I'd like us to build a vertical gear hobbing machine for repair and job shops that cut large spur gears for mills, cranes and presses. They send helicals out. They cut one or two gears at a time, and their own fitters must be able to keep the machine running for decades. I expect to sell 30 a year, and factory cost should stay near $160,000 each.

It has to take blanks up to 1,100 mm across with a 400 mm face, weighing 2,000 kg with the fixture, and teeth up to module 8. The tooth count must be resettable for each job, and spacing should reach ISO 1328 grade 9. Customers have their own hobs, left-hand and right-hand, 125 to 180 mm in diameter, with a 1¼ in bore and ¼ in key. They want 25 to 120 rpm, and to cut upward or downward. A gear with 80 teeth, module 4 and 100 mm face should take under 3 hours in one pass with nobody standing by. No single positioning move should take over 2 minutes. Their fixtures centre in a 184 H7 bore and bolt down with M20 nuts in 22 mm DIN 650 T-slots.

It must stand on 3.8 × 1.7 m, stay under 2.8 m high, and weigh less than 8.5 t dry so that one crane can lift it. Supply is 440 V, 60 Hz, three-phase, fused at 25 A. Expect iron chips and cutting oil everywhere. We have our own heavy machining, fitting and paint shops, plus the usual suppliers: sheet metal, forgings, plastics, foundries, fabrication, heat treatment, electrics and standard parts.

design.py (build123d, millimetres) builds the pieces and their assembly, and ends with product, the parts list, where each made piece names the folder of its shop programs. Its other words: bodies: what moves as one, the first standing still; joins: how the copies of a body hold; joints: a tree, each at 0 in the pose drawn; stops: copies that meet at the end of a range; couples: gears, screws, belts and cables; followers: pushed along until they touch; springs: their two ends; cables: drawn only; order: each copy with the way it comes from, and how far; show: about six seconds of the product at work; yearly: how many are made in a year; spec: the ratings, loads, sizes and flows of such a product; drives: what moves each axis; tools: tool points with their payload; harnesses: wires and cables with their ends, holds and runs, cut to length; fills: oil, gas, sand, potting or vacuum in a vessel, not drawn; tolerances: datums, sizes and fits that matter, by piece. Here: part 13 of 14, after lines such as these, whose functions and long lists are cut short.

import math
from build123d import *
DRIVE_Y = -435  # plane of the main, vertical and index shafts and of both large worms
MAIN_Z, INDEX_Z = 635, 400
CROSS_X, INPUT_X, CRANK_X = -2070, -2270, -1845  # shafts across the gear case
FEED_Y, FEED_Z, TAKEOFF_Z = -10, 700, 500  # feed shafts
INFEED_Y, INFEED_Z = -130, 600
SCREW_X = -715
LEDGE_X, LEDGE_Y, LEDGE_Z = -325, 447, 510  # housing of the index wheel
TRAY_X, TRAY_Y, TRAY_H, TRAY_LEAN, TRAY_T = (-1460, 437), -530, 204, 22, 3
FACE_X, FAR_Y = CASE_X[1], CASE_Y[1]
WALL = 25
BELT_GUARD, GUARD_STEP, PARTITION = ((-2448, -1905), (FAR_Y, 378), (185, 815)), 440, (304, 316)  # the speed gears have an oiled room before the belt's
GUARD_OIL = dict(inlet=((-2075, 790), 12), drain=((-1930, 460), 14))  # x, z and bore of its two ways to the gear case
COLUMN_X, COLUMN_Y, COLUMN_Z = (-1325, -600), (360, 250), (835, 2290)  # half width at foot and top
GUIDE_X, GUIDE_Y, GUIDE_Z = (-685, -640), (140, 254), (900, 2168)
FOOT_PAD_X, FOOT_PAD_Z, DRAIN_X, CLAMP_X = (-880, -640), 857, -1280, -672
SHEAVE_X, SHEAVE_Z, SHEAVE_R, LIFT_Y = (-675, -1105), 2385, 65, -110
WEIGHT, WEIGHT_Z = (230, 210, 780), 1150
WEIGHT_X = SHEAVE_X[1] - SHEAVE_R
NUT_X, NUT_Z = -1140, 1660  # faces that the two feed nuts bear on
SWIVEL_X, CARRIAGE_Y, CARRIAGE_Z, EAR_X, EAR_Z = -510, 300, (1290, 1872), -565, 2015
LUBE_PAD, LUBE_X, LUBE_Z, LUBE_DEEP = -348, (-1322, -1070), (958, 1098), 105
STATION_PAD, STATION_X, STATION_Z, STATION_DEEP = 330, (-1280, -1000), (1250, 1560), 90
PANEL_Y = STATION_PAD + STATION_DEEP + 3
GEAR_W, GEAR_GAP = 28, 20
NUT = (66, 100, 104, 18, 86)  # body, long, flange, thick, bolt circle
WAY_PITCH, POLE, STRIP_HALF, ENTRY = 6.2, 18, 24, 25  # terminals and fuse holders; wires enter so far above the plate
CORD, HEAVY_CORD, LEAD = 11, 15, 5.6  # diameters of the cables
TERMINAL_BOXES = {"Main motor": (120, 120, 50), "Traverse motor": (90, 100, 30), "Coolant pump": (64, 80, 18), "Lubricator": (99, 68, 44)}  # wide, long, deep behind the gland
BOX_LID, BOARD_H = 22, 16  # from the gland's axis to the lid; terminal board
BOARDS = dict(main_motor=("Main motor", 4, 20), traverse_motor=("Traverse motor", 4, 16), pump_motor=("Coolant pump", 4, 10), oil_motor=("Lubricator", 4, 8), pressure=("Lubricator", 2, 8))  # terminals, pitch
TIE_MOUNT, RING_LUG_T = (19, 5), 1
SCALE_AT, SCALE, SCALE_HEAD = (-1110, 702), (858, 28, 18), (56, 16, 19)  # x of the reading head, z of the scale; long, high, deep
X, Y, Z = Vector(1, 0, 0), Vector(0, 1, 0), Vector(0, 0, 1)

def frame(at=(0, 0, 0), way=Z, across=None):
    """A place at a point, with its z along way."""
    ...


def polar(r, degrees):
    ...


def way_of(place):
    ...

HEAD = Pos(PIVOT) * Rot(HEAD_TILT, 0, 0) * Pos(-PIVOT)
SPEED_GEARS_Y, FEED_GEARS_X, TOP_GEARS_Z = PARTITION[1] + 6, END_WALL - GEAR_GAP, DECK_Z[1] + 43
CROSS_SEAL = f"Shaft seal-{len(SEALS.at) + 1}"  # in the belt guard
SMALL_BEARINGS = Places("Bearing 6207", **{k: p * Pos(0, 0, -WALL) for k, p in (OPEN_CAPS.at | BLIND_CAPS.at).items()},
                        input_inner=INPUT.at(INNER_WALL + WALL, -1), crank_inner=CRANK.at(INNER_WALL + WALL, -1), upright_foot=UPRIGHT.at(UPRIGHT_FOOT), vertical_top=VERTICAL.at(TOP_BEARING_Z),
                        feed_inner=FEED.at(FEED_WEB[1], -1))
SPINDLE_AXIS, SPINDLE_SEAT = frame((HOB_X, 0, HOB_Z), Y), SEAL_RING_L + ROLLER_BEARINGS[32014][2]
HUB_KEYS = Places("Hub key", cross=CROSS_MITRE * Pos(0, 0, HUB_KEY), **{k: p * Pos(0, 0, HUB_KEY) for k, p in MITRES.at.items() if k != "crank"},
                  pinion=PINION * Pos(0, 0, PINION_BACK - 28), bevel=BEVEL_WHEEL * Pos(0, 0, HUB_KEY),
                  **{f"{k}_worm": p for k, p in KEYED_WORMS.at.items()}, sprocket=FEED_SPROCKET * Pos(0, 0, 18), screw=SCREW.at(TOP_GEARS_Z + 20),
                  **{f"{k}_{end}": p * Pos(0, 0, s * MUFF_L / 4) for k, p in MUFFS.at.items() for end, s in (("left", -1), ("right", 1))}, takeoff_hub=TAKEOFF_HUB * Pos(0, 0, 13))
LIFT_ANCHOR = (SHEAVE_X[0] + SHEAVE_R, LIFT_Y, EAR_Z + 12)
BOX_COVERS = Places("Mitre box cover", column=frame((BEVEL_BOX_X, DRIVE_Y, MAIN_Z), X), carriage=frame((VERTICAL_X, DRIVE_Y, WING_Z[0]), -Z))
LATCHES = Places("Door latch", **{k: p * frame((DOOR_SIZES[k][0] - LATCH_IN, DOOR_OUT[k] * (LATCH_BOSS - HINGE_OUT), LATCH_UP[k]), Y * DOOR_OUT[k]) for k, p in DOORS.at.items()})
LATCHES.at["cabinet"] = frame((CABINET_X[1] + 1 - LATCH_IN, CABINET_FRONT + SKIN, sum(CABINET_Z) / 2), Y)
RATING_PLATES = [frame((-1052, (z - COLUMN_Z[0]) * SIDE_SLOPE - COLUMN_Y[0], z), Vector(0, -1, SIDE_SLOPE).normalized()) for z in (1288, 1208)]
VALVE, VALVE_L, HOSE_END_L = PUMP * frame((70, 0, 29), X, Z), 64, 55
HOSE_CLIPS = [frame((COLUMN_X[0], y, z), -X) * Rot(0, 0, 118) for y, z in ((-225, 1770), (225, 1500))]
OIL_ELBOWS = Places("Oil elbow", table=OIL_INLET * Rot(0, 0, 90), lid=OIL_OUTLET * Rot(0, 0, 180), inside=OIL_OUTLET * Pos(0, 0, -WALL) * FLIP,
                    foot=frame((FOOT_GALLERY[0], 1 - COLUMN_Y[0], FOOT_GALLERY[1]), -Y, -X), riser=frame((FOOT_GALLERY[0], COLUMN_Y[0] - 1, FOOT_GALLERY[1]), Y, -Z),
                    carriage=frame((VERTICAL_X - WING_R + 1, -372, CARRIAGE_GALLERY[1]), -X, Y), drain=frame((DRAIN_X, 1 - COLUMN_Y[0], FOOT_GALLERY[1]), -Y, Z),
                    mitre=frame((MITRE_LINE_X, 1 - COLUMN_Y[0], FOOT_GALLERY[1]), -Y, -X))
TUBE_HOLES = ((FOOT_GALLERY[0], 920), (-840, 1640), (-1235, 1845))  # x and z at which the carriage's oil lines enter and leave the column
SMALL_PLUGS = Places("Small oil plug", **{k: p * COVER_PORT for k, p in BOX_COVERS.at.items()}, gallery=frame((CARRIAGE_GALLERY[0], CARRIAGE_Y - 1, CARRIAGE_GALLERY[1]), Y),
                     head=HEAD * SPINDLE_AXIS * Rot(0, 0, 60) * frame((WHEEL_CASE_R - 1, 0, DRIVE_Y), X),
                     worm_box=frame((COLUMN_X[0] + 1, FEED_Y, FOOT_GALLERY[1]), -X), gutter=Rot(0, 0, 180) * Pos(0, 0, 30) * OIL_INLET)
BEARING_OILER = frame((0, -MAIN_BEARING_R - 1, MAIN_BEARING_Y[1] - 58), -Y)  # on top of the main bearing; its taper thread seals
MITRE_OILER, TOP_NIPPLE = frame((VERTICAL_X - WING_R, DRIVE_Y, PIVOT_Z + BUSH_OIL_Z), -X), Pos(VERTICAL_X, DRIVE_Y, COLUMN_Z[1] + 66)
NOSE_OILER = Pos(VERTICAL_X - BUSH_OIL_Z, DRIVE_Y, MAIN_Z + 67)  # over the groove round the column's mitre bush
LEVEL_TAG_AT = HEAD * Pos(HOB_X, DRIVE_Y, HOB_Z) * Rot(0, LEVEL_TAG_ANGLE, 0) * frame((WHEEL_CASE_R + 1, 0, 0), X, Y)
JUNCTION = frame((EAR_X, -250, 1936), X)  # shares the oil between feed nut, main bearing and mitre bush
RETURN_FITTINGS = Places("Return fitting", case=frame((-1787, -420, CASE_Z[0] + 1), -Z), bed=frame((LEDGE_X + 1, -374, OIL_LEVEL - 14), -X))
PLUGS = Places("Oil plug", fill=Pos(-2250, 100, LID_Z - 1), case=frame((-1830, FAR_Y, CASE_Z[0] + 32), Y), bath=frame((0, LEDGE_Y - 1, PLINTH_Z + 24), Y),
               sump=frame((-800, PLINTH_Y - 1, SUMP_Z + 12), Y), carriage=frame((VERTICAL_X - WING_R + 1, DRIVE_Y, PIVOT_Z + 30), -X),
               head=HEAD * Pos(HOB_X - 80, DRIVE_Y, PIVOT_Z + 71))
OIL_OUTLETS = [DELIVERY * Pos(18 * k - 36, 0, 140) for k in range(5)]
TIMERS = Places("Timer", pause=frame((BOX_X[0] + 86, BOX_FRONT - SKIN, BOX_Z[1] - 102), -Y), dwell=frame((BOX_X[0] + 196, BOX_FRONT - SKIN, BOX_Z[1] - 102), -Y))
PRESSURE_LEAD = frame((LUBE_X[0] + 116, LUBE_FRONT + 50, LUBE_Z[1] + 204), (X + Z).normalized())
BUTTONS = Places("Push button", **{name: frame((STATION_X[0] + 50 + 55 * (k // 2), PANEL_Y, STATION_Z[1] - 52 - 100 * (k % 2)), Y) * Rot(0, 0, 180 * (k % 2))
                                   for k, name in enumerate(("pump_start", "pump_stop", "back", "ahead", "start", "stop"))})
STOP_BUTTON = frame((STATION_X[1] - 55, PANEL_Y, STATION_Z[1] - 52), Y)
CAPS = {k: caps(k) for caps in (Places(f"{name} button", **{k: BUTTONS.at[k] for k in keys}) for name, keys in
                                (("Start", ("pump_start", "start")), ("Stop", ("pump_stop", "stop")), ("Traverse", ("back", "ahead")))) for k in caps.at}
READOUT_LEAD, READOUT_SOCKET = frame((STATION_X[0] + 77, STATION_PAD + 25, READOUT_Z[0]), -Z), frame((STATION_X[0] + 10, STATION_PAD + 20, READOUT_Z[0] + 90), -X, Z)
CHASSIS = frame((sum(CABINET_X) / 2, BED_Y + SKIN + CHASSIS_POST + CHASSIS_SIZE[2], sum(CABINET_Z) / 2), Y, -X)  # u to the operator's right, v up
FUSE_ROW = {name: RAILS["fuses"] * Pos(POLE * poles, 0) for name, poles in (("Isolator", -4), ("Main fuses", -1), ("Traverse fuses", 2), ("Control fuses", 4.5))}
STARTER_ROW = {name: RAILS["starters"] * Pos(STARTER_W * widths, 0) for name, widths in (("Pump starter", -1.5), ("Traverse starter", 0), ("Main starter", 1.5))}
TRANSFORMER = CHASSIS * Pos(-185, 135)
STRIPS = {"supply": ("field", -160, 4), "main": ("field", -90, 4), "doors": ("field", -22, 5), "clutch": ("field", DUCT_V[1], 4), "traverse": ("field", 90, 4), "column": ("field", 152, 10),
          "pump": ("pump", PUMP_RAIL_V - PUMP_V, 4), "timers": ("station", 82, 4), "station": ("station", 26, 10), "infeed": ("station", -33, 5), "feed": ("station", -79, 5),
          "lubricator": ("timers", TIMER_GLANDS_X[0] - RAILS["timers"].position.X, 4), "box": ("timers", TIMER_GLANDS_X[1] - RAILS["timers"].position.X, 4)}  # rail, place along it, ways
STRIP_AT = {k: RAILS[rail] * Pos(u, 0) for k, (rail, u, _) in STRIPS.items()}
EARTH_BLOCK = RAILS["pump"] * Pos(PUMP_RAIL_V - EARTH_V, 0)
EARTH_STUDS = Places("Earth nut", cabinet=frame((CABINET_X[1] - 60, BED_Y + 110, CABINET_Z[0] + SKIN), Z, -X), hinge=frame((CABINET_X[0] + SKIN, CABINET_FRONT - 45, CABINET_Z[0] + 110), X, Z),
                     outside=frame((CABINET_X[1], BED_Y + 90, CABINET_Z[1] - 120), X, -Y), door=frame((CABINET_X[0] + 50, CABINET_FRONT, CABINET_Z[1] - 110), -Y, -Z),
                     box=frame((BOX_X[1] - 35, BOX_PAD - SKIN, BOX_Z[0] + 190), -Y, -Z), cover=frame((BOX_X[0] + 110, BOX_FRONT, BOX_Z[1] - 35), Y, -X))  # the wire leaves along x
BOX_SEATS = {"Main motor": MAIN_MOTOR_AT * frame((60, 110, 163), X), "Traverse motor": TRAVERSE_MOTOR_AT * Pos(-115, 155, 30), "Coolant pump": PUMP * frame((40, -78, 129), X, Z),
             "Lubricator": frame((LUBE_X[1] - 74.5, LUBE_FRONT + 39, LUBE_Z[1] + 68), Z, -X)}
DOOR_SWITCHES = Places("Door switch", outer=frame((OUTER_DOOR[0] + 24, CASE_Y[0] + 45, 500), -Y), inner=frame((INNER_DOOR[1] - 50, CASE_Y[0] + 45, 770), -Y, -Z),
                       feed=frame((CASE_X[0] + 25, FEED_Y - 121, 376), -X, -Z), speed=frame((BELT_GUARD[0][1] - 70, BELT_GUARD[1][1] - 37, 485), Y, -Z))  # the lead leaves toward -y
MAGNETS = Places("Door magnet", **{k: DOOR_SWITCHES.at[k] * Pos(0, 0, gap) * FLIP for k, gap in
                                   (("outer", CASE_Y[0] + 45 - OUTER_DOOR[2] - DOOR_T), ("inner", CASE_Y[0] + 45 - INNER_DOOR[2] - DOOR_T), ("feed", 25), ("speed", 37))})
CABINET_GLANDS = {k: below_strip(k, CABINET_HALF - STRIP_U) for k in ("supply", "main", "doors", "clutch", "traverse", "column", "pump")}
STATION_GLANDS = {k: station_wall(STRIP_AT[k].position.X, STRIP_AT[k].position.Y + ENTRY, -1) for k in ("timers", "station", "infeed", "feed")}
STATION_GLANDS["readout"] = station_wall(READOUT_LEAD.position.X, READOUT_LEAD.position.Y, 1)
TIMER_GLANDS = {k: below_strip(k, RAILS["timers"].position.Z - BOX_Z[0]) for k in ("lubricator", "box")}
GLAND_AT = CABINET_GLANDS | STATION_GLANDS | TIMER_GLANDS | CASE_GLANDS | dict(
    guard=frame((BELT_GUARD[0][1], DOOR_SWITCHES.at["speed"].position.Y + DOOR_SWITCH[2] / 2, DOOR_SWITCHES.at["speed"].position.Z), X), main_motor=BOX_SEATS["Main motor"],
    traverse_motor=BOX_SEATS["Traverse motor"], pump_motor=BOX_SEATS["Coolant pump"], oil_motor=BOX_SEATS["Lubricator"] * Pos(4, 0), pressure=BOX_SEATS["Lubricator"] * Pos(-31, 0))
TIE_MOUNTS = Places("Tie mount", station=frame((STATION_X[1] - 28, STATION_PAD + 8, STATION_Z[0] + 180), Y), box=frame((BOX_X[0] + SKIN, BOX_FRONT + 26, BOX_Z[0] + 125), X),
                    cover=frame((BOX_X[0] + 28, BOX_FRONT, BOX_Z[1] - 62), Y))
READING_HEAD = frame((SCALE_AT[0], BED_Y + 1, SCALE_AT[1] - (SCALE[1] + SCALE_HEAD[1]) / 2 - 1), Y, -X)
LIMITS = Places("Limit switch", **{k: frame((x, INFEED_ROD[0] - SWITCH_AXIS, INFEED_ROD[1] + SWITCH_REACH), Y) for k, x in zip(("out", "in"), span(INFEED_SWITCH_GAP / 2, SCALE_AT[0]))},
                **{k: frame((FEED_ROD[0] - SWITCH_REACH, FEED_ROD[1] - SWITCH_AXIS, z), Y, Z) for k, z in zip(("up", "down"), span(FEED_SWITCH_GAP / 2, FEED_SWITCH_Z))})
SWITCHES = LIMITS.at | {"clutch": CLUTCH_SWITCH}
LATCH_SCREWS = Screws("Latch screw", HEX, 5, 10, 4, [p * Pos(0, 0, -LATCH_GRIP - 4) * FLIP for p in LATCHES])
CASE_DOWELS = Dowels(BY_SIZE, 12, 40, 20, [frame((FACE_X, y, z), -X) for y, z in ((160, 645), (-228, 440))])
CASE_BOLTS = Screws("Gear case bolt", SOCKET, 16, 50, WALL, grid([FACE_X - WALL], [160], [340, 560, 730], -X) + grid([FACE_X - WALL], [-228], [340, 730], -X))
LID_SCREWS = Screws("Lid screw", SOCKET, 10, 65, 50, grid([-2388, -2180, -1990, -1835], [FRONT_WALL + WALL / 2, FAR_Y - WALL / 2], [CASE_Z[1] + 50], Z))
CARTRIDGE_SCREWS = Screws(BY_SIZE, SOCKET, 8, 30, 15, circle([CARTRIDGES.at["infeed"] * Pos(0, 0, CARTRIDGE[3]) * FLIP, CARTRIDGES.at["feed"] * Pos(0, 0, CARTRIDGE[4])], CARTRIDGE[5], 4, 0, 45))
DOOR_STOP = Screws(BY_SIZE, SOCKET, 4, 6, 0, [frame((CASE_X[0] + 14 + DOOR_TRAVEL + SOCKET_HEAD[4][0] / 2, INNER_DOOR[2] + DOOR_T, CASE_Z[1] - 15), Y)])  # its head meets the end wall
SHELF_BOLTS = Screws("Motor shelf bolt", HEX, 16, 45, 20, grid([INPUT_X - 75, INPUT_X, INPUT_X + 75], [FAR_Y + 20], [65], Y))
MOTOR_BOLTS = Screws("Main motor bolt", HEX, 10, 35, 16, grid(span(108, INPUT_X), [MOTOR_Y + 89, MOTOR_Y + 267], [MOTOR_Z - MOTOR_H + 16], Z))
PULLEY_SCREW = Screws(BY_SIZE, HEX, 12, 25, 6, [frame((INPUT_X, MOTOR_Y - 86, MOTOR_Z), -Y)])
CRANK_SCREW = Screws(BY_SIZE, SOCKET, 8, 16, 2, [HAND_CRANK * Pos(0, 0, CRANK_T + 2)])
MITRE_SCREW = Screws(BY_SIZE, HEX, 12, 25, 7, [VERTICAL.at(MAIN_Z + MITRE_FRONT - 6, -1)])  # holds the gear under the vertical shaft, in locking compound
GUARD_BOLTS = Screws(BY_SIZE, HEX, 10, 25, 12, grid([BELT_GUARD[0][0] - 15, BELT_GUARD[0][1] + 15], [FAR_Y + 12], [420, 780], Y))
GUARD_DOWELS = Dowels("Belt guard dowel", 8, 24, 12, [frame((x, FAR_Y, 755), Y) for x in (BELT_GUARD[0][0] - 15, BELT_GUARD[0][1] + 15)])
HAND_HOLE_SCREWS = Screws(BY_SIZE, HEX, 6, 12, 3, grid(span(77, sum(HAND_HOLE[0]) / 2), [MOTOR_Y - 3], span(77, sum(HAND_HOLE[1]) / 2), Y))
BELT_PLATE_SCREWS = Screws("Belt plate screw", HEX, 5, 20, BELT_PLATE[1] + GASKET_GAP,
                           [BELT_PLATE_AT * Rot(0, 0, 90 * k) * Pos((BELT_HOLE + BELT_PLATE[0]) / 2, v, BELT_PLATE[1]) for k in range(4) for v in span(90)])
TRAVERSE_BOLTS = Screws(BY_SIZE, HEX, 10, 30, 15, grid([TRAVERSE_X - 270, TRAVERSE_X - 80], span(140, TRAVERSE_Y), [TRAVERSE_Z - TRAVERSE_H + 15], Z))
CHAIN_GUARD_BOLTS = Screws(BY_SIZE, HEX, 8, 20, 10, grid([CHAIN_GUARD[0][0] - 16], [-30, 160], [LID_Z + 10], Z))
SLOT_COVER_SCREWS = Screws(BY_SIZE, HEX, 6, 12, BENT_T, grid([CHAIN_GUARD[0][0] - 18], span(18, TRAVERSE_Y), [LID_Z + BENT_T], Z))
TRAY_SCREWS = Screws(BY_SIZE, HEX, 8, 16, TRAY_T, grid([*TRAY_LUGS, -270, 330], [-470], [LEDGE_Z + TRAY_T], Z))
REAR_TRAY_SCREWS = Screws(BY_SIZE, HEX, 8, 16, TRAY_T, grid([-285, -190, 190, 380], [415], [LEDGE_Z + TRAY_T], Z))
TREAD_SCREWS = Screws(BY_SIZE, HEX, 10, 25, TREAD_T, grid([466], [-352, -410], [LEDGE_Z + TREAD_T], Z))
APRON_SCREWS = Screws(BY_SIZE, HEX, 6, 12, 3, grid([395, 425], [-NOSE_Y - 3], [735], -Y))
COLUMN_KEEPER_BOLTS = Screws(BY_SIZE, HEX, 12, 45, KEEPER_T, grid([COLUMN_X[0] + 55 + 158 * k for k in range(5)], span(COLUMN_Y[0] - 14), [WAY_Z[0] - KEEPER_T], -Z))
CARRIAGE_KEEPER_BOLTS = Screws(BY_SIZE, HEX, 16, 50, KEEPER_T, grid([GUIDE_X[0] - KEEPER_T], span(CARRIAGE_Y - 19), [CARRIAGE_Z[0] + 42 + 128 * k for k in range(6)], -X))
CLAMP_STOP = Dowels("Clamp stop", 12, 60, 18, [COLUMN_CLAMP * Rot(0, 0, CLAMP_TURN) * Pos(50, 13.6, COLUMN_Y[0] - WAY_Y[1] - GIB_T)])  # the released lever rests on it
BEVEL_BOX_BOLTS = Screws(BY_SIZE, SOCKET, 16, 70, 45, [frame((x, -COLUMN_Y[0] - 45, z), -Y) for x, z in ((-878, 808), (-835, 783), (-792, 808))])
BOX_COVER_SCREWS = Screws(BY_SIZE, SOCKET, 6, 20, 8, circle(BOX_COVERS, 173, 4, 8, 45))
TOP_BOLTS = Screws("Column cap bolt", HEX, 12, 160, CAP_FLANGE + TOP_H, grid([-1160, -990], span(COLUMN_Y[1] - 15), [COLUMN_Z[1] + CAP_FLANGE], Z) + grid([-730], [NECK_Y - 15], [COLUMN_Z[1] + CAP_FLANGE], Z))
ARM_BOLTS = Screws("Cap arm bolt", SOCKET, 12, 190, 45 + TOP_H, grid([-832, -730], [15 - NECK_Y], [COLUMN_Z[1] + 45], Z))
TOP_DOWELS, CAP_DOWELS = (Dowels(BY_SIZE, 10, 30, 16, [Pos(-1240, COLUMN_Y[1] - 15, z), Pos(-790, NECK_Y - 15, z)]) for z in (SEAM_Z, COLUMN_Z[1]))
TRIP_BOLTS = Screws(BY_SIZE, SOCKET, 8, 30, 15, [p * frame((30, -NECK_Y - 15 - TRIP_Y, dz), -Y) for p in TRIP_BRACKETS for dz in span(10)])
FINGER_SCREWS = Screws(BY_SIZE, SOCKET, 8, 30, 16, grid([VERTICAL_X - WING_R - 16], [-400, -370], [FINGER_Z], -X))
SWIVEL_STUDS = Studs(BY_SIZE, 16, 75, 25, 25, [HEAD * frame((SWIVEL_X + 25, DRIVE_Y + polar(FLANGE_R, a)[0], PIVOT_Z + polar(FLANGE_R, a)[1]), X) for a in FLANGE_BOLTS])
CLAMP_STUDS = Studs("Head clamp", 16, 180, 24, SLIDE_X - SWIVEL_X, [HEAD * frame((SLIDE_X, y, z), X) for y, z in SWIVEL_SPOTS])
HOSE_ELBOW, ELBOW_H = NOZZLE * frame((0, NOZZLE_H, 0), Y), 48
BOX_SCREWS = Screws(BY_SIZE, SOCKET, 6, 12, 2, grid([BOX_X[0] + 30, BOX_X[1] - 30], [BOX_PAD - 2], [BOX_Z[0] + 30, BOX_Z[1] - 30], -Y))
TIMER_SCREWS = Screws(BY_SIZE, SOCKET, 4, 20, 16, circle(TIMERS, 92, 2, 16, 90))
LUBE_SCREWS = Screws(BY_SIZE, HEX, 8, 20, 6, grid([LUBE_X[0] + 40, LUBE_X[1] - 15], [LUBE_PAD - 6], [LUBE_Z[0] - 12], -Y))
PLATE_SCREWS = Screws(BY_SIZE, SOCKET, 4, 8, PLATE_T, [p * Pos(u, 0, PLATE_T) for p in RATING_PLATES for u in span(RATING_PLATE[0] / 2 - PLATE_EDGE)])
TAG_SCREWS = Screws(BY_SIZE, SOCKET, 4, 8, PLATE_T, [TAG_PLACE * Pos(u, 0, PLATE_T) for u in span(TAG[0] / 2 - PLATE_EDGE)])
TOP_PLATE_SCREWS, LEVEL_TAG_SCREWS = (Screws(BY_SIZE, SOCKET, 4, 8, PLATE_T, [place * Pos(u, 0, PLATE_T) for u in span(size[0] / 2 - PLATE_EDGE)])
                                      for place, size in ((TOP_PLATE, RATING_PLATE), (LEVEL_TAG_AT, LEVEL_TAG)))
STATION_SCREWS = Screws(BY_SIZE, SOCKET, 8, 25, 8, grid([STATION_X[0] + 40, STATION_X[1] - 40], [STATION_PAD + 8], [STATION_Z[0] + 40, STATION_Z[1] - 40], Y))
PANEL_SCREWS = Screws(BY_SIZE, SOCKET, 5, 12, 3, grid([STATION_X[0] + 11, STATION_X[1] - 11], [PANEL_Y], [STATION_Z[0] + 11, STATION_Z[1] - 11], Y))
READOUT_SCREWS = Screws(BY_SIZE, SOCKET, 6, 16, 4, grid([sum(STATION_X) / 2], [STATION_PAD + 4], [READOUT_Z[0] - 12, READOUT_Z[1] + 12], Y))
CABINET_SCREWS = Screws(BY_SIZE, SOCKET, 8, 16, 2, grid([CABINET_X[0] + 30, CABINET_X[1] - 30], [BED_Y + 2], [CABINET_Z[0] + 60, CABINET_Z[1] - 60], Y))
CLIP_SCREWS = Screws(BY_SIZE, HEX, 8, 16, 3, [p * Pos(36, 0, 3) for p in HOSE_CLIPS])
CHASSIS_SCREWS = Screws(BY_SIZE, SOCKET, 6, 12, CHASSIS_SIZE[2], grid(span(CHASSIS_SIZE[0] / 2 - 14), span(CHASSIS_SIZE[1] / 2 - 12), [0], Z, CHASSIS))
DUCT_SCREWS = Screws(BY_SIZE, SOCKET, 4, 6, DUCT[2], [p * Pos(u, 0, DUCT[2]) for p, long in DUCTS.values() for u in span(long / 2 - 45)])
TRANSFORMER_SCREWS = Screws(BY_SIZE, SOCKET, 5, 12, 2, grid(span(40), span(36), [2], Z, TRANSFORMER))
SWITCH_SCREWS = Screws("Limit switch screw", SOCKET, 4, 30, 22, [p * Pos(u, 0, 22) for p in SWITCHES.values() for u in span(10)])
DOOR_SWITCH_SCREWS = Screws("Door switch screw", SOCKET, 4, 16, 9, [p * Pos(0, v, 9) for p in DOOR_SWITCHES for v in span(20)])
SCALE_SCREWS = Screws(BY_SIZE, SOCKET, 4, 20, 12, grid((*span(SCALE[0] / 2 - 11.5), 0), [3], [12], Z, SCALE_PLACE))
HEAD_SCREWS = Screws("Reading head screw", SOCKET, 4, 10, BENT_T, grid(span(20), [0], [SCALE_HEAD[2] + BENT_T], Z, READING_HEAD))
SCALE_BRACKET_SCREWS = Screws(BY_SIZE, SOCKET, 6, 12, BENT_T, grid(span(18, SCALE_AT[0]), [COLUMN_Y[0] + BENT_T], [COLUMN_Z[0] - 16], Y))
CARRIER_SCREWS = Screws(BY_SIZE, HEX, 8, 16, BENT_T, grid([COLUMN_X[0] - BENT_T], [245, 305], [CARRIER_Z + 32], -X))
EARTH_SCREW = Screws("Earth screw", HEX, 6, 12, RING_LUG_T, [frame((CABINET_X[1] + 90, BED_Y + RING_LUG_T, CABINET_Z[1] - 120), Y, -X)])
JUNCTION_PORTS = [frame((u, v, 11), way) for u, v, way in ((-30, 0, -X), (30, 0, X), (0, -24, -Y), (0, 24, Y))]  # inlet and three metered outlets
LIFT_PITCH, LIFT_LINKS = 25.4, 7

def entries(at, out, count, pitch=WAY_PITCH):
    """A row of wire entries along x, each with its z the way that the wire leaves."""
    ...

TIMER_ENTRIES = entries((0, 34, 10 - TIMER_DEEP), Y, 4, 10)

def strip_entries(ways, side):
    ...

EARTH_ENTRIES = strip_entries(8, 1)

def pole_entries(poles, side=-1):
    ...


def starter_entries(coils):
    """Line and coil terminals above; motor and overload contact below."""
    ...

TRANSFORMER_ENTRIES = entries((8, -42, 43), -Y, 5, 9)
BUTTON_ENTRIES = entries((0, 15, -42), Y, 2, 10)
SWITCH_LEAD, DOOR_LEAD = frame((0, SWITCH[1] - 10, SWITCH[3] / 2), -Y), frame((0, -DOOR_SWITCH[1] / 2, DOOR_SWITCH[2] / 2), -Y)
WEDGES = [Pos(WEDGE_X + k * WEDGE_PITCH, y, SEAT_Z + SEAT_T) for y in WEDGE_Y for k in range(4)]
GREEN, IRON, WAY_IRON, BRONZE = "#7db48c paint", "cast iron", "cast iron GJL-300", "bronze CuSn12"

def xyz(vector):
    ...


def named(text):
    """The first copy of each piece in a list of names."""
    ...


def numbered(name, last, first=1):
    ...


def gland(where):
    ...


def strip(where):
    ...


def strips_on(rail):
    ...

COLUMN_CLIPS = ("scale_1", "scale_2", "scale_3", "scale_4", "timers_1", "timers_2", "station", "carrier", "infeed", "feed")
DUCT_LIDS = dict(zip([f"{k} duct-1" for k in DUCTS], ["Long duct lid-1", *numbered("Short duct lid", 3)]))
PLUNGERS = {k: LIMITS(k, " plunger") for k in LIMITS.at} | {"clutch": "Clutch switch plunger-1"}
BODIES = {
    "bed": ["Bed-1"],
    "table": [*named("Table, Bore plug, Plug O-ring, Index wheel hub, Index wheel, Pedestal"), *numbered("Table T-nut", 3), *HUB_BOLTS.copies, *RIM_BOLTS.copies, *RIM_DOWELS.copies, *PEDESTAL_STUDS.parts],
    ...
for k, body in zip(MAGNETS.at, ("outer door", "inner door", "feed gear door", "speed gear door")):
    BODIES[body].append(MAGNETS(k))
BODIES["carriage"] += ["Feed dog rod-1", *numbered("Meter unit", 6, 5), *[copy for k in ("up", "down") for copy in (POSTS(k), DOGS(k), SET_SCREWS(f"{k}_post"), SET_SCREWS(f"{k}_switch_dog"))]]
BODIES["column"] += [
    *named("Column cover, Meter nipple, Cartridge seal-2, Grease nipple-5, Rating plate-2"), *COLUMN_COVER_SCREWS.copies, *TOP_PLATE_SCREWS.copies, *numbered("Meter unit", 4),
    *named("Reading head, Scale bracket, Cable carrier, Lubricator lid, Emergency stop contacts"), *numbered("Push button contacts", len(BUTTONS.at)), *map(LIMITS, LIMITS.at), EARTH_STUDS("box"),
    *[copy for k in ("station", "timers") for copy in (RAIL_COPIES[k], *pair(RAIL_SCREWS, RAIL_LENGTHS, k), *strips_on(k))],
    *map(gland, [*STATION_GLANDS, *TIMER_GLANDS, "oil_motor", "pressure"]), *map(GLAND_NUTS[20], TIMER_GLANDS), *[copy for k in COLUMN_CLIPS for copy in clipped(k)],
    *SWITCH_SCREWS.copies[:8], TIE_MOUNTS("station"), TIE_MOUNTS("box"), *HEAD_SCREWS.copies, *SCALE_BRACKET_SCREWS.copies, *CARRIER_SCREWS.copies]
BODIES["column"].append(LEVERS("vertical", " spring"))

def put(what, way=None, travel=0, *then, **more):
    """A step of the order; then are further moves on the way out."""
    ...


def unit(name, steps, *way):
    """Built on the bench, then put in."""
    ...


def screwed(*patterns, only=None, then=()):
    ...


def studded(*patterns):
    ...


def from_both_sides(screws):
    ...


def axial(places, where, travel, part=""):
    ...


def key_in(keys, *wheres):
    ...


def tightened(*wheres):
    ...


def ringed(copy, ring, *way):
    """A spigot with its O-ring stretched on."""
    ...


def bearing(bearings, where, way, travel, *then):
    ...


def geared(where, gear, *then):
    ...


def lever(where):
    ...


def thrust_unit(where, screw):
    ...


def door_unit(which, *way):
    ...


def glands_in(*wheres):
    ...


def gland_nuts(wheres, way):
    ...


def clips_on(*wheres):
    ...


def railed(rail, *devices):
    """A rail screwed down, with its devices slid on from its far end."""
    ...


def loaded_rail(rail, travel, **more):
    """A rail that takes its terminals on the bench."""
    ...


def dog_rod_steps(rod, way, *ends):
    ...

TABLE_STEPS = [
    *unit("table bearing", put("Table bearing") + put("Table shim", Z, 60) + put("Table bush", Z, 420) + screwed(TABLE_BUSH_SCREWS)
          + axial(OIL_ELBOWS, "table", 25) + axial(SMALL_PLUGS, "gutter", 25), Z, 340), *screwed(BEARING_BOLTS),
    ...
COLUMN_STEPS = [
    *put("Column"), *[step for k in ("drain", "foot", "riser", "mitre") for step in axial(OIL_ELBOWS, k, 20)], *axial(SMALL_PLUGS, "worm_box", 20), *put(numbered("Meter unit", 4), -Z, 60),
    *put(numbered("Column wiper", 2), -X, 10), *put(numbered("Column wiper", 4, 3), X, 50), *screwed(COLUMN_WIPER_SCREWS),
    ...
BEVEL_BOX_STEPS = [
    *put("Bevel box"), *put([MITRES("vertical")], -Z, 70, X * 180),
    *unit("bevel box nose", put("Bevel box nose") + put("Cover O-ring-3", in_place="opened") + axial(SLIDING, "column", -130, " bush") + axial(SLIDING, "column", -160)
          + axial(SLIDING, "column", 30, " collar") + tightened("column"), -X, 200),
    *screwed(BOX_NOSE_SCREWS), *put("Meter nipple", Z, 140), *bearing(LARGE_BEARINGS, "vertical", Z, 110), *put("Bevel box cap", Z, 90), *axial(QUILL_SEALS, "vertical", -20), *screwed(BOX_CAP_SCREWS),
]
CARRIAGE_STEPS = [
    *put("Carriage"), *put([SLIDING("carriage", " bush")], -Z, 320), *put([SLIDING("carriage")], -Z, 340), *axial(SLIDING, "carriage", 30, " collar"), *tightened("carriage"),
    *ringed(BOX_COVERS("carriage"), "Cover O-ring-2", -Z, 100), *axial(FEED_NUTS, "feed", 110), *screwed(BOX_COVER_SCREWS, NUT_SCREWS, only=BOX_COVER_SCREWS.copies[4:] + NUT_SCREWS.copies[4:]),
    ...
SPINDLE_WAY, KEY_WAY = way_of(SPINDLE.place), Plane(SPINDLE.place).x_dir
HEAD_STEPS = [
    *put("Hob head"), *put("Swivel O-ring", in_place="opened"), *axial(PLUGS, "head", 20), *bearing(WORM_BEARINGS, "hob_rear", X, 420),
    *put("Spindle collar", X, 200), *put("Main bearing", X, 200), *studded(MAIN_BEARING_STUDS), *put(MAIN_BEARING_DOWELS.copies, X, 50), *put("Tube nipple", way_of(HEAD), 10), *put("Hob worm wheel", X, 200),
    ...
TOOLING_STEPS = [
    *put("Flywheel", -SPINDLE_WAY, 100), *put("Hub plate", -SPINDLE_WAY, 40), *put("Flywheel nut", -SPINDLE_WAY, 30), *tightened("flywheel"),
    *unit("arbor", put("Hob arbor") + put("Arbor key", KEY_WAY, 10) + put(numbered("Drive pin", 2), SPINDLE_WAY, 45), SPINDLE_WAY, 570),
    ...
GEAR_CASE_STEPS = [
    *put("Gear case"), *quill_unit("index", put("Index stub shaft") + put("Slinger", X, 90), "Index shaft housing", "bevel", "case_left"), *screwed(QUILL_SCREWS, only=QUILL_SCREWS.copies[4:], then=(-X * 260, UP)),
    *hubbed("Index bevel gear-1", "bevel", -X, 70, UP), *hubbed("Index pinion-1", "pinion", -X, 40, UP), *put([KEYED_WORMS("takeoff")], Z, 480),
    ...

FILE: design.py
DOOR_OPEN = {copy: [0, 300, 500] for copy in ("Cabinet door-1", EARTH_STUDS("door"), LATCHES("cabinet"), *BODIES["cabinet latch"])}
ON_COVER = [EARTH_STUDS("cover"), TIE_MOUNTS("cover")]
COVER_OPEN = {copy: [-330, -30, 0] for copy in ("Timer box cover-1", *ON_COVER)}
CABINET_STEPS = [
    *put("Cabinet, Cabinet door"), *put([LATCHES("cabinet"), LATCHES("cabinet", " knob")], Y, 40),
    *[step for copy in (EARTH_STUDS("door"), LATCHES("cabinet", " tongue"), LATCH_SCREWS.copies[-1]) for step in put([copy], -Y, 25, aside={"Cabinet-1": [0, -300, 500]})],
]
CHASSIS_STEPS = [
    *put("Mounting plate"), *railed("fuses", "Rail end stop-1", *named(", ".join(FUSE_ROW)), "Rail end stop-2"), *put("Comb busbar", Z, 20),
    *railed("starters", "Rail end stop-3", *named(", ".join(STARTER_ROW)), "Rail end stop-4"), *railed("field", *strips_on("field")), *railed("pump", "Earth block-1", strip("pump")),
    *[step for copy in (*reversed(DUCT_LIDS), "Control transformer-1") for step in put(copy, Y, 120)], *screwed(DUCT_SCREWS, TRANSFORMER_SCREWS),
]

ELECTRIC_STEPS = [
    *put("Linear scale, Reading head", Y, 160), *screwed(SCALE_SCREWS), *put("Scale bracket", Y, 120), *screwed(SCALE_BRACKET_SCREWS, HEAD_SCREWS),
    *dog_rod_steps("Infeed dog rod", -X, "out", "in"), *dog_rod_steps("Feed dog rod", Z, "up", "down"),
    *put([copy for k in LIMITS.at for copy in (LIMITS(k), PLUNGERS[k])], Y, 60), *put("Clutch switch, Clutch switch plunger", Z, 60), *screwed(SWITCH_SCREWS),
    *unit("cabinet", CABINET_STEPS, Y, 220), *put(CABINET_SCREWS.copies, Y, 240, aside=DOOR_OPEN), *[step for k, place in CABINET_GLANDS.items() for step in put(gland(k), way_of(place), 25, Y * 250)],
    *[step | {"aside": DOOR_OPEN} for step in gland_nuts(CABINET_GLANDS, Y * 220)],
    {"group": "mounting plate", "steps": CHASSIS_STEPS}, *put("@mounting plate", Y, 240, aside=DOOR_OPEN), *put(CHASSIS_SCREWS.copies, Y, 240, aside=DOOR_OPEN),
    *put(list(DUCT_LIDS.values()), Y, 160, aside=DOOR_OPEN),
    *[step for k in ("cabinet", "hinge") for step in put(EARTH_STUDS(k), way_of(EARTH_STUDS.at[k]), 15, Y * 150, aside=DOOR_OPEN)],
    *put("Panel nut-8", Y, 40, aside=DOOR_OPEN), *put("Isolator plate, Isolator handle", Y, 40), *axial(EARTH_STUDS, "outside", 15), *screwed(EARTH_SCREW),
    *put("Cable carrier", Z, 30), *screwed(CARRIER_SCREWS),
    *unit("timer box", put("Timer box, Timer box cover") + put(ON_COVER, Y, 20, aside={"Timer box-1": [330, 30, 0]}), -Y, 60),
    *put(BOX_SCREWS.copies, -Y, 170, aside=COVER_OPEN), *glands_in(*TIMER_GLANDS),
    *[step | {"aside": COVER_OPEN} for step in gland_nuts(TIMER_GLANDS, -Y * 150)], *loaded_rail("timers", 170, aside=COVER_OPEN),
    *put([EARTH_STUDS("box"), TIE_MOUNTS("box")], -Y, 170, aside=COVER_OPEN), *put(numbered("Timer", 2) + numbered("Timer knob", 2), -Y, 90), *screwed(TIMER_SCREWS),
    *put("Button station", Y, 20), *screwed(STATION_SCREWS), *glands_in(*STATION_GLANDS), *loaded_rail("station", 100), *axial(TIE_MOUNTS, "station", 100), *put("Readout", Y, 20), *screwed(READOUT_SCREWS),
    *glands_in("main_motor", "traverse_motor", "pump_motor", "oil_motor", "pressure"), *clips_on("clutch_1", "clutch_2", "cabinet", "loop", "traverse_1", "traverse_2", "main", "plinth_1", "plinth_2", *COLUMN_CLIPS),
]
PANEL_STEPS = [
    *put("Button panel"), *put([*map(BUTTONS, BUTTONS.at), *CAPS.values(), *named("Emergency stop, Emergency stop head")], Y, 60), *put(numbered("Panel nut", len(BUTTONS.at) + 1), -Y, 60),
    *put([*numbered("Push button contacts", len(BUTTONS.at)), "Emergency stop contacts-1"], -Y, 40),
]
ORDER = [
    *put("Bed"), *TABLE_STEPS,
    *unit("column", COLUMN_STEPS, -X, 60, Z * 480), *put("Column gib", -X, 1100), *put(numbered("Gib screw", 3), Y, 35), *put(numbered("Gib lock nut", 3), Y, 30),
    *put("Clamp lever", Y, 35), *put(CLAMP_STOP.copies, Y, 25), *put(numbered("Column keeper", 2), -X, 1150), *from_both_sides(COLUMN_KEEPER_BOLTS),
    *unit("bevel box", BEVEL_BOX_STEPS, -Y, 220), *screwed(BEVEL_BOX_BOLTS),
    *unit("carriage", CARRIAGE_STEPS, X, 300), *put("Carriage gib", Z, 950), *put(numbered("Gib screw", 6, 4), Y, 45), *put(numbered("Gib lock nut", 6, 4), Y, 20),
    *put(numbered("Carriage keeper", 2), Z, 1010), *from_both_sides(CARRIAGE_KEEPER_BOLTS),
    *put("Shaft sleeve", -Y, 150), *unit("vertical shaft", put("Vertical spline shaft") + key_in(HUB_KEYS, "vertical"), Z, 1650),
    *put("Pulley washer-2", -Z, 50, X * 180), *put(MITRE_SCREW.copies, -Z, 60, X * 180),
    *ringed(BOX_COVERS("column"), "Cover O-ring-1", X, 100), *screwed(BOX_COVER_SCREWS, only=BOX_COVER_SCREWS.copies[:4]), *axial(SMALL_PLUGS, "column", 20),
    *unit("feed screw", thrust_unit("feed", "Feed screw") + key_in(HUB_KEYS, "screw"), Z, 1100), *screwed(CARTRIDGE_SCREWS, only=CARTRIDGE_SCREWS.copies[4:]), *put("Grease nipple-5", X, 80),
    *put("Screw gear", Z, 180), *put("Screw tab washer-2", Z, 140), *put("Screw lock nut-2", Z, 140), *geared("top", "Upright gear"), *unit("counterweight", put("Counterweight") + put("Eye bolt", Z, 35), Z, 1300),
    *put(TOP_DOWELS.copies, Z, 20), *put("Column top", Z, 140), *put(CAP_DOWELS.copies, Z, 20),
    *unit("column cap", put("Column cap") + put("Sheave-1, Sheave-2", -Z, 170) + put(numbered("Sheave pin", 2), -Y, 160) + put("Grease nipple-2", Z, 10)
          + unit("top bearing", put("Top bush") + bearing(SMALL_BEARINGS, "vertical_top", Z, 30), -Z, 60), Z, 80), *screwed(TOP_BOLTS, ARM_BOLTS),
    *unit("trip rod", put("Trip rod") + put("Trip dog-1", -Z, 90) + put("Trip dog-2", Z, 290) + put("Trip bracket-1", -Z, 60) + put("Trip bracket-2", Z, 50)
          + tightened("lower_dog", "upper_dog", "lower_bracket", "upper_bracket"), -Y, 300), *put("Trip finger", -Y, 250), *screwed(TRIP_BOLTS, FINGER_SCREWS),
    *unit("head", HEAD_STEPS, X, 200), *studded(SWIVEL_STUDS, CLAMP_STUDS), *put("Swivel screw", way_of(HEAD), 70), *TOOLING_STEPS,
    *put("Tray apron", -Y, 20, Z * 260), *screwed(APRON_SCREWS), *put("Splash tray, Tread plate", -Y, 300), *put("Rear tray", Y, 300), *screwed(TRAY_SCREWS, REAR_TRAY_SCREWS, TREAD_SCREWS),
    *put(CASE_DOWELS.copies, -X, 30), *unit("gear case", GEAR_CASE_STEPS, -X, 1700), *screwed(CASE_BOLTS),
    *[step for k in ("outer", "inner") for step in unit(f"{k} door", put(f"{k.title()} door") + put(MAGNETS(k), Y, 10) + screwed(DOOR_STOP) * (k == "inner"), Z, 480)], *put("Lid gasket", Z, 480),
    *unit("lid", put("Gear case lid") + axial(OIL_ELBOWS, "inside", 50) + put([OIL_ELBOWS("lid"), PLUGS("fill")], Z, 20), Z, 340), *screwed(LID_SCREWS), *lever("takeoff"), *lever("infeed"),
    *put("Slot cover", Z, 20), *screwed(SLOT_COVER_SCREWS),
    *unit("traverse motor", put("Traverse motor, Traverse motor shaft") + put("Motor sprocket", X, 60) + tightened("motor_sprocket"), Z, 60), *screwed(TRAVERSE_BOLTS),
    *put("Traverse chain", in_place="opened"), *put("Chain guard", Z, 230), *put(GUARD_DOWELS.copies, Y, 20), *put("Belt guard, Motor shelf", Y, 180), *screwed(CHAIN_GUARD_BOLTS, SHELF_BOLTS),
    *screwed(GUARD_BOLTS, only=GUARD_BOLTS.copies[:2], then=[-X * 60]), *screwed(GUARD_BOLTS, only=GUARD_BOLTS.copies[2:]),
    *unit("main motor", put("Main motor, Main motor shaft") + put("Motor pulley", -Y, 90) + put("Pulley washer", -Y, 20) + screwed(PULLEY_SCREW), Y, 400),
    *screwed(MOTOR_BOLTS, only=MOTOR_BOLTS.copies[:2], then=[-X * 60]), *screwed(MOTOR_BOLTS, only=MOTOR_BOLTS.copies[2:], then=[X * 35, Y * 400]),
    *put(DOOR_SWITCHES("speed"), Y, 50), *screwed(DOOR_SWITCH_SCREWS, only=DOOR_SWITCH_SCREWS.copies[6:]), *glands_in("guard"),
    *put("Belt", in_place="wound"),  # it is endless: fed in over the large pulley, led onto the motor's through the hand hole, and tightened by lowering the shelf
    *put("Belt plate gasket", Y, 100), *put("Belt plate", Y, 100), *screwed(BELT_PLATE_SCREWS),
    *put("Hand hole cover", Y, 10, X * 200, Y * 300), *screwed(HAND_HOLE_SCREWS), *put(["Large shaft seal-2", CROSS_SEAL, "Door gasket-1"], Y, 80), *geared("speed_driver", "Change gear 54-1"), *geared("speed_driven", "Change gear 46-1"),
    *put("Crank spring", Y, 65), *put("Hand crank", Y, 40), *put("Crank washer", Y, 10), *screwed(CRANK_SCREW), *put("Crank handle", Y, 20),
    *put("Lubricator", -Y, 40), *put("Rating plate, Oil chart", way_of(RATING_PLATES[0]), 20), *put("Instruction tag", -Y, 20),
    *put("Rating plate-2", X, 20), *put("Oil level tag", way_of(LEVEL_TAG_AT), 30), *screwed(TOP_PLATE_SCREWS, LEVEL_TAG_SCREWS),
    *put(numbered("Hose clip", 2), -X, 20), *screwed(LUBE_SCREWS, PLATE_SCREWS, TAG_SCREWS, CLIP_SCREWS), *ELECTRIC_STEPS,
    *unit("button panel", PANEL_STEPS, Y, 70), *screwed(PANEL_SCREWS), *[step for k, seat in BOX_SEATS.items() for step in put(f"{k} lid", Plane(seat).y_dir, 20)],
    *put(numbered("Hinge pin", 4), Z, 35), *door_unit("feed", Z, 40, -X * 100), *door_unit("speed", Z, 36, Y * 100),
    *put([*numbered("Levelling wedge", len(WEDGES)), *numbered("Wedge screw", len(WEDGES)), "Spare bush-1"], Z, 30),
]


def line(d, finish, first, last, *points):
    """A hose, tube or cable through points (body, x, y, z), with the ways in which it starts and ends."""
    spots = [Vector(p[1:]) for p in points]
    ways = [first, *[(b - a).normalized() for a, b in zip(spots, spots[2:])], last]
    return {"d": d, "finish": finish, "through": [[p[0], xyz(spot), xyz(way)] for p, spot, way in zip(points, spots, ways)]}


def tube(d, finish, first, last, *spots):
    """A fixed oil line through points or places."""
    return line(d, finish, first, last, *[("bed", *getattr(spot, "position", spot)) for spot in spots])


def elbow_end(where):
    return OIL_ELBOWS.at[where] * Pos(-30, 0, 18)


def junction_port(k):
    return (JUNCTION * JUNCTION_PORTS[k]).position


NYLON, OLD_TUBE = "#b9d2b8 plastic", "#6b6654 plastic"
# The lift chain, the coolant hose and the oil tubes are bought by the metre and drawn as lines
CABLES = [
    line(14, "blackened steel", Z, -Z, ("carriage", *LIFT_ANCHOR[:2], LIFT_ANCHOR[2] + LIFT_PITCH),
         *[("column", x + polar(SHEAVE_R, a)[0], LIFT_Y, SHEAVE_Z + polar(SHEAVE_R, a)[1]) for x, start in zip(SHEAVE_X, (0, 90)) for a in (start, start + 45, start + 90)],
         ("counterweight", WEIGHT_X, LIFT_Y, WEIGHT_Z + WEIGHT[2] + 56)),
    line(38, "black rubber", -X, SPINDLE_WAY, ("bed", *(VALVE * Pos(0, 0, VALVE_L + HOSE_END_L)).position), ("bed", -870, 470, 450), ("bed", -880, 560, 780),
         ("column", -1150, 590, 900), ("column", -1450, 560, 1070), ("column", -1480, 440, 1370), ("column", COLUMN_X[0] - 30, 320, 1488),
         *[("column", *(clip * Pos(0, 0, 22)).position) for clip in HOSE_CLIPS[::-1]], ("column", -1338, -330, 1800), ("column", -1283, -400, 1860), ("column", -1089, -410, 1922),
         ("carriage", -840, -480, 1968), ("carriage", -625, -515, 1978), ("carriage", -490, -440, 1936), ("head", -430, -320, 1868),
         ("head", *(HOSE_ELBOW * Pos(-25 - HOSE_END_L, 0, ELBOW_H)).position)),  # coolant; its two bights give the slack for infeed and feed
    # Way oil: the lubricator feeds the bore across the column's foot, with a meter unit to each way, to the infeed screw, the worm box and the bevel box;
    # from its far end a tube rises inside the column and loops to the like bore in the carriage. All ten outlets are metered, so 0.1 L/min
    # raises the lines to 1.5 bar, of which the climb to the carriage takes 0.09; the units' check valves keep the lines full in the pauses.
    line(6, GREEN, X, -Z, *[("column", *spot) for spot in (elbow_end("mitre").position, (-930, -400, 805), (-912, -440, 785), (-868, -440, 765), (NOSE_OILER * Pos(0, 0, 18)).position)]),
    line(6, NYLON, Z, -X, ("column", -1202, -362, LUBE_Z[1]), ("column", -1170, -360, 1205), ("column", -1071, -380, 1220), ("column", -958, -380, 1153), ("column", -932, -380, 1014),
         ("column", -1009, -380, 874), ("column", -1143, -377, 821), ("column", *elbow_end("foot").position)),
    line(6, NYLON, Z, Y, ("column", *elbow_end("riser").position), *[("column", TUBE_HOLES[0][0], y, TUBE_HOLES[0][1]) for y in (362, 340, 310)], ("column", -1000, 180, 1100),
         *[("column", TUBE_HOLES[1][0], y, TUBE_HOLES[1][1]) for y in (-170, -210, -250)], ("column", -915, -380, 1586), ("column", -957, -380, 1477), ("column", -917, -380, 1398),
         ("carriage", -852, -380, 1450), ("carriage", -811, -400, 1578), ("carriage", -795, -450, 1790), ("carriage", *elbow_end("carriage").position)),
    # The lubricator's second line rises inside the column to a junction on the carriage, which feeds the feed nut, the spindle's main bearing and the mitre's bush.
    line(6, NYLON, -Z, Y, ("column", -1200, -380, LUBE_Z[0]), ("column", -1200, -365, 918), ("column", -1205, -305, 912), ("column", -1225, -260, 1050), ("column", TUBE_HOLES[2][0], -228, 1760),
         *[("column", TUBE_HOLES[2][0], y, TUBE_HOLES[2][1]) for y in (-250, -275, -300)], ("column", -1157, -370, 1848), ("column", -990, -370, 1872), ("carriage", -796, -400, 1967),
         ("carriage", -720, -355, 2000), ("carriage", -590, -355, 1985), ("carriage", -538, -328, 1942), ("carriage", *junction_port(0))),
    line(4, NYLON, Y, -Z, ("carriage", *junction_port(1)), ("carriage", EAR_X + 9, -150, 1915), ("carriage", EAR_X + 5, -55, 1895), ("carriage", GUIDE_X[1], -35, 1888),
         ("carriage", SCREW_X + 30, -15, 1830), ("carriage", SCREW_X + 25, -10, NUT_Z + NUT[1] + 2)),
    line(4, NYLON, -Z, -way_of(HEAD), ("carriage", *junction_port(2)), ("carriage", -530, -258, 1872), ("carriage", -455, -240, 1810), ("head", -420, -200, 1720), ("head", -350, -140, 1700),
         ("head", *(HEAD * SPINDLE_AXIS * BEARING_OILER * Pos(0, 0, 18)).position)),
    line(4, NYLON, Z, X, *[("carriage", *spot) for spot in (junction_port(3), (-550, -275, 1990), (-590, -345, 1965), (-760, -362, 1958), (-815, -400, 1935), (MITRE_OILER * Pos(0, 0, 18)).position)]),
    line(10, "black rubber", -Z, -Z, ("column", *elbow_end("drain").position), ("column", DRAIN_X - 15, -362, 712), ("column", DRAIN_X - 45, -312, 640)),  # spent oil, into the tray
    # Oil: the pump on the input shaft lifts 2 L/min from the bath; the manifold meters 0.1 to each tube, and the rest goes over the relief valve.
    # Three tubes drip on the upper gears and one on the speed gears; the fifth goes through the lid to the table's ring way, from where the oil
    # runs through the bush to the index wheel. The 18 mm tube takes it back to the gear case with 16 of head; the bath has 62 of freeboard.
    tube(4, "copper", Z, -Z, OIL_OUTLETS[4], (INPUT_X + 70, -440, 840), (-2110, -200, 825), *[(GUARD_OIL["inlet"][0][0], y, GUARD_OIL["inlet"][0][1]) for y in (100, FAR_Y - WALL, FAR_Y + 40, PARTITION[1])],
         (-2100, SPEED_GEARS_Y + GEAR_W / 2, 797), (-2150, SPEED_GEARS_Y + GEAR_W / 2, 797), ((INPUT_X + CROSS_X) / 2, SPEED_GEARS_Y + GEAR_W / 2, 770)),
    tube(6, "copper", Z, X, OIL_OUTLETS[0], (INPUT_X - 15, -462, 848), (-2150, -425, 850), (-1900, -420, 842), elbow_end("inside")),
    tube(4, "copper", Z, -Z, OIL_OUTLETS[1], (INPUT_X - 8, -455, 832), (INPUT_X + 10, -260, 838), (-2130, -90, 838), (CRANK_X - 50, FEED_Y - 10, 825), (CRANK_X, FEED_Y, FEED_Z + 52)),
    tube(4, "copper", Z, -Z, OIL_OUTLETS[2], (INPUT_X + 18, -455, 832), (-2160, -290, 838), (-1860, -205, 825), (CRANK_X + 62, INFEED_Y - 62, INFEED_Z + 90)),
    tube(4, "copper", Z, -Z, OIL_OUTLETS[3], (INPUT_X + 58, -470, 830), (CROSS_X + 10, DRIVE_Y - 55, 820), (CROSS_X + 62, DRIVE_Y - 62, MAIN_Z + 90)),
    tube(6, OLD_TUBE, X, Plane(OIL_ELBOWS.at["table"]).x_dir, elbow_end("lid"), (FACE_X + 10, -412, 880), (FACE_X + 10, -400, 790), (FACE_X + 10, -345, 735), (FACE_X + 10, -305, 650),
         (FACE_X + 30, -305, 545), (TRAY_X[0], -305, LEDGE_Z + 9), (-900, -305, LEDGE_Z + 9), (-400, -310, LEDGE_Z + 9), (-270, -335, LEDGE_Z + 12), (-195, -385, 570), (-171, -400, 660),
         (-135, -410, 735), elbow_end("table")),
    tube(18, OLD_TUBE, -Z, X, RETURN_FITTINGS.at["case"] * Pos(0, 0, 26), (-1701, -420, 165), (-1366, -420, 173), (-1058, -420, 168), (-533, -420, 159), (-440, -400, 240),
         RETURN_FITTINGS.at["bed"] * Pos(0, 0, 26)),
]

# Supply: 440 V, 3 phases, 60 Hz, 17 A, fused 25 A in the building. The isolator feeds the three fuse holders through the comb busbar.
# Loads: main motor 7.5 kW, 13 A; traverse motor 1.5 kW, 3.4 A; coolant pump 90 W, 0.3 A; transformer 160 VA, whose 115 V work the
# starters' coils, the timers, the lubricator (25 W) and the readout.
# The coils get their 115 V through the three overload relays, the four door switches and the emergency stop (net SAFE). Traverse
# ahead also needs the switches at the lower and inner limits, traverse back those at the upper and outer ones, and both traverses the
# clutch switch, which closes when the feed take-off is out. The idlers let the main motor feed either way, so it needs all four limits:
# the outer and upper ones by a contact of their own (net CLEAR). While the main motor runs, the pause timer starts the
# lubricator, its pressure switch starts the dwell timer, and that resets the pause timer.
# Pins: transformer 440, 440, PE, N, 115; coil A1, A2, 13, 14 (reversing: A1 ahead, A2, A1 back); trip 95, 96; timers A1, A2, 15, and 18 (pause)
# or 16 (dwell). Each way of a terminal strip joins its inner pin to its field pin. Every motor, switch and sensor has a cable of its own below.
def wire_end(on, place, row, by="ferrule"):
    """Wires that end in a row of entries."""
    spots = [(place * entry).position for entry in row]
    return {"on": on, "by": by, "at": xyz(sum(spots, Vector()) / len(spots)), "out": xyz(way_of(place * row[0])), "pins": {str(k + 1): xyz(spot) for k, spot in enumerate(spots)}}


def lead_end(on, place, by="lead"):
    return {"on": on, "by": by, "at": xyz(place.position), "out": xyz(way_of(place)), "row": xyz(Plane(place).x_dir)}


def ring_end(on, place):
    return lead_end(on, place * frame(way=X, across=Z), "ring M6")


def hold(place, **by):
    return {**by, "at": xyz(place.position), "along": xyz(way_of(place))}


def in_duct(u, v, way):
    return hold(CHASSIS * frame((u, v, ENTRY + 5), way))


def run(*via, **how):
    return {"via": [list(stop) if isinstance(stop, tuple) else stop for stop in via], **how}


def ducted(duct, *stops):
    """A duct's trunk from breakout to breakout; after the colon are the ends that leave it there."""
    taps = [stop.replace(":", "").split() if isinstance(stop, str) else [stop] for stop in stops]
    trunk = [item for at, *_ in taps for item in (at, 0)[:1 + isinstance(at, str)]][:-1]
    return [run(*trunk, dressed=True) | {"in": f"{duct} duct-1"}, *[run(at, 0, end, dressed=True) for at, *ends in taps for end in ends]]


def wires(size, amps, *links):
    """Each link is a net and the pins that it joins, one after the other."""
    return [[net, a, b, size, amps] for net, *pins in map(str.split, links) for a, b in zip(pins, pins[1:])]


def phases(nets, start, end, size, amps):
    return wires(f"{size} mm2 black 600 V", amps, *[f"{net} {start}.{k + 1} {end}.{k + 1}" for k, net in enumerate(nets.split())])


def cable(kind, d, start, end, nets, amps, first_pin=1):
    colours = {"PE": "green-yellow", "N": "white"}
    return {"kind": kind, "d": d, "from": start, "to": end,
            "cores": [[net, str(k + first_pin), str(k + 1), colours.get(net, "black"), amps * (net != "PE")] for k, net in enumerate(nets.split())]}


def harness(name, after, runs, single=(), *cables):
    stops = dict.fromkeys(stop for way in runs for stop in way["via"] if isinstance(stop, str))
    return {"name": name, "after": after, "ends": {k: ENDS[k] for k in stops if k in ENDS}, "holds": {k: HOLDS[k] for k in stops if k in HOLDS},
            "runs": runs, "wires": list(single), "cables": list(cables)}


def board_entries(count, pitch):
    return entries((0, 0, BOARD_H), Z, count, pitch)


ENDS = {
    **{k + side: wire_end(strip(k), STRIP_AT[k], strip_entries(ways, s)) for k, (_, _, ways) in STRIPS.items() for side, s in (("", 1), ("_field", -1))},
    **{name.lower().replace(" ", "_"): wire_end(f"{name}-1", place, pole_entries(3 - (name == "Control fuses"))) for name, place in FUSE_ROW.items()},
    **{f"{name.split()[0].lower()}_{row}": wire_end(f"{name}-1", place, places) for name, place in STARTER_ROW.items() for row, places in starter_entries(1 + (name == "Traverse starter")).items()},
    "earth": wire_end("Earth block-1", EARTH_BLOCK, EARTH_ENTRIES), "transformer": wire_end("Control transformer-1", TRANSFORMER, TRANSFORMER_ENTRIES),
    **{f"{k}_stud": ring_end(f"{on}-1", EARTH_STUDS.at[k]) for k, on in zip(EARTH_STUDS.at, ["Cabinet"] * 3 + ["Cabinet door", "Timer box", "Timer box cover"])},
    "bed_screw": ring_end("Bed-1", EARTH_SCREW.places[0] * Pos(0, 0, -RING_LUG_T)),
    **{k: wire_end(BUTTONS(k, " contacts"), place, BUTTON_ENTRIES) for k, place in BUTTONS.at.items()}, "emergency": wire_end("Emergency stop contacts-1", STOP_BUTTON, BUTTON_ENTRIES),
    **{k: wire_end(TIMERS(k), place, TIMER_ENTRIES) for k, place in TIMERS.at.items()},
    **{f"{k}_board": wire_end(f"{unit}-1", GLAND_AT[k] * Pos(0, 0, -TERMINAL_BOXES[unit][1]), board_entries(count, pitch), "screw") for k, (unit, count, pitch) in BOARDS.items()},
    **{f"{k}_switch": lead_end("Clutch switch-1" if k == "clutch" else LIMITS(k), place * SWITCH_LEAD) for k, place in SWITCHES.items()},
    **{f"{k}_door": lead_end(DOOR_SWITCHES(k), place * DOOR_LEAD, "screw") | {"pitch": 3} for k, place in DOOR_SWITCHES.at.items()},
    "pressure_switch": lead_end("Lubricator-1", PRESSURE_LEAD), "readout": lead_end("Readout-1", READOUT_LEAD), "readout_socket": lead_end("Readout-1", READOUT_SOCKET, "D-sub 9"),
    "reading_head": lead_end("Reading head-1", READING_HEAD * Pos(0, 0, SCALE_HEAD[2])),
    "mains": {"by": "open", "at": [-1700, 760, HEAVY_CORD / 2 + 1], "out": xyz(-Y)},
}
BUTTON_TRUNK = (PANEL_Y - 42, STATION_Z[1] - 102)
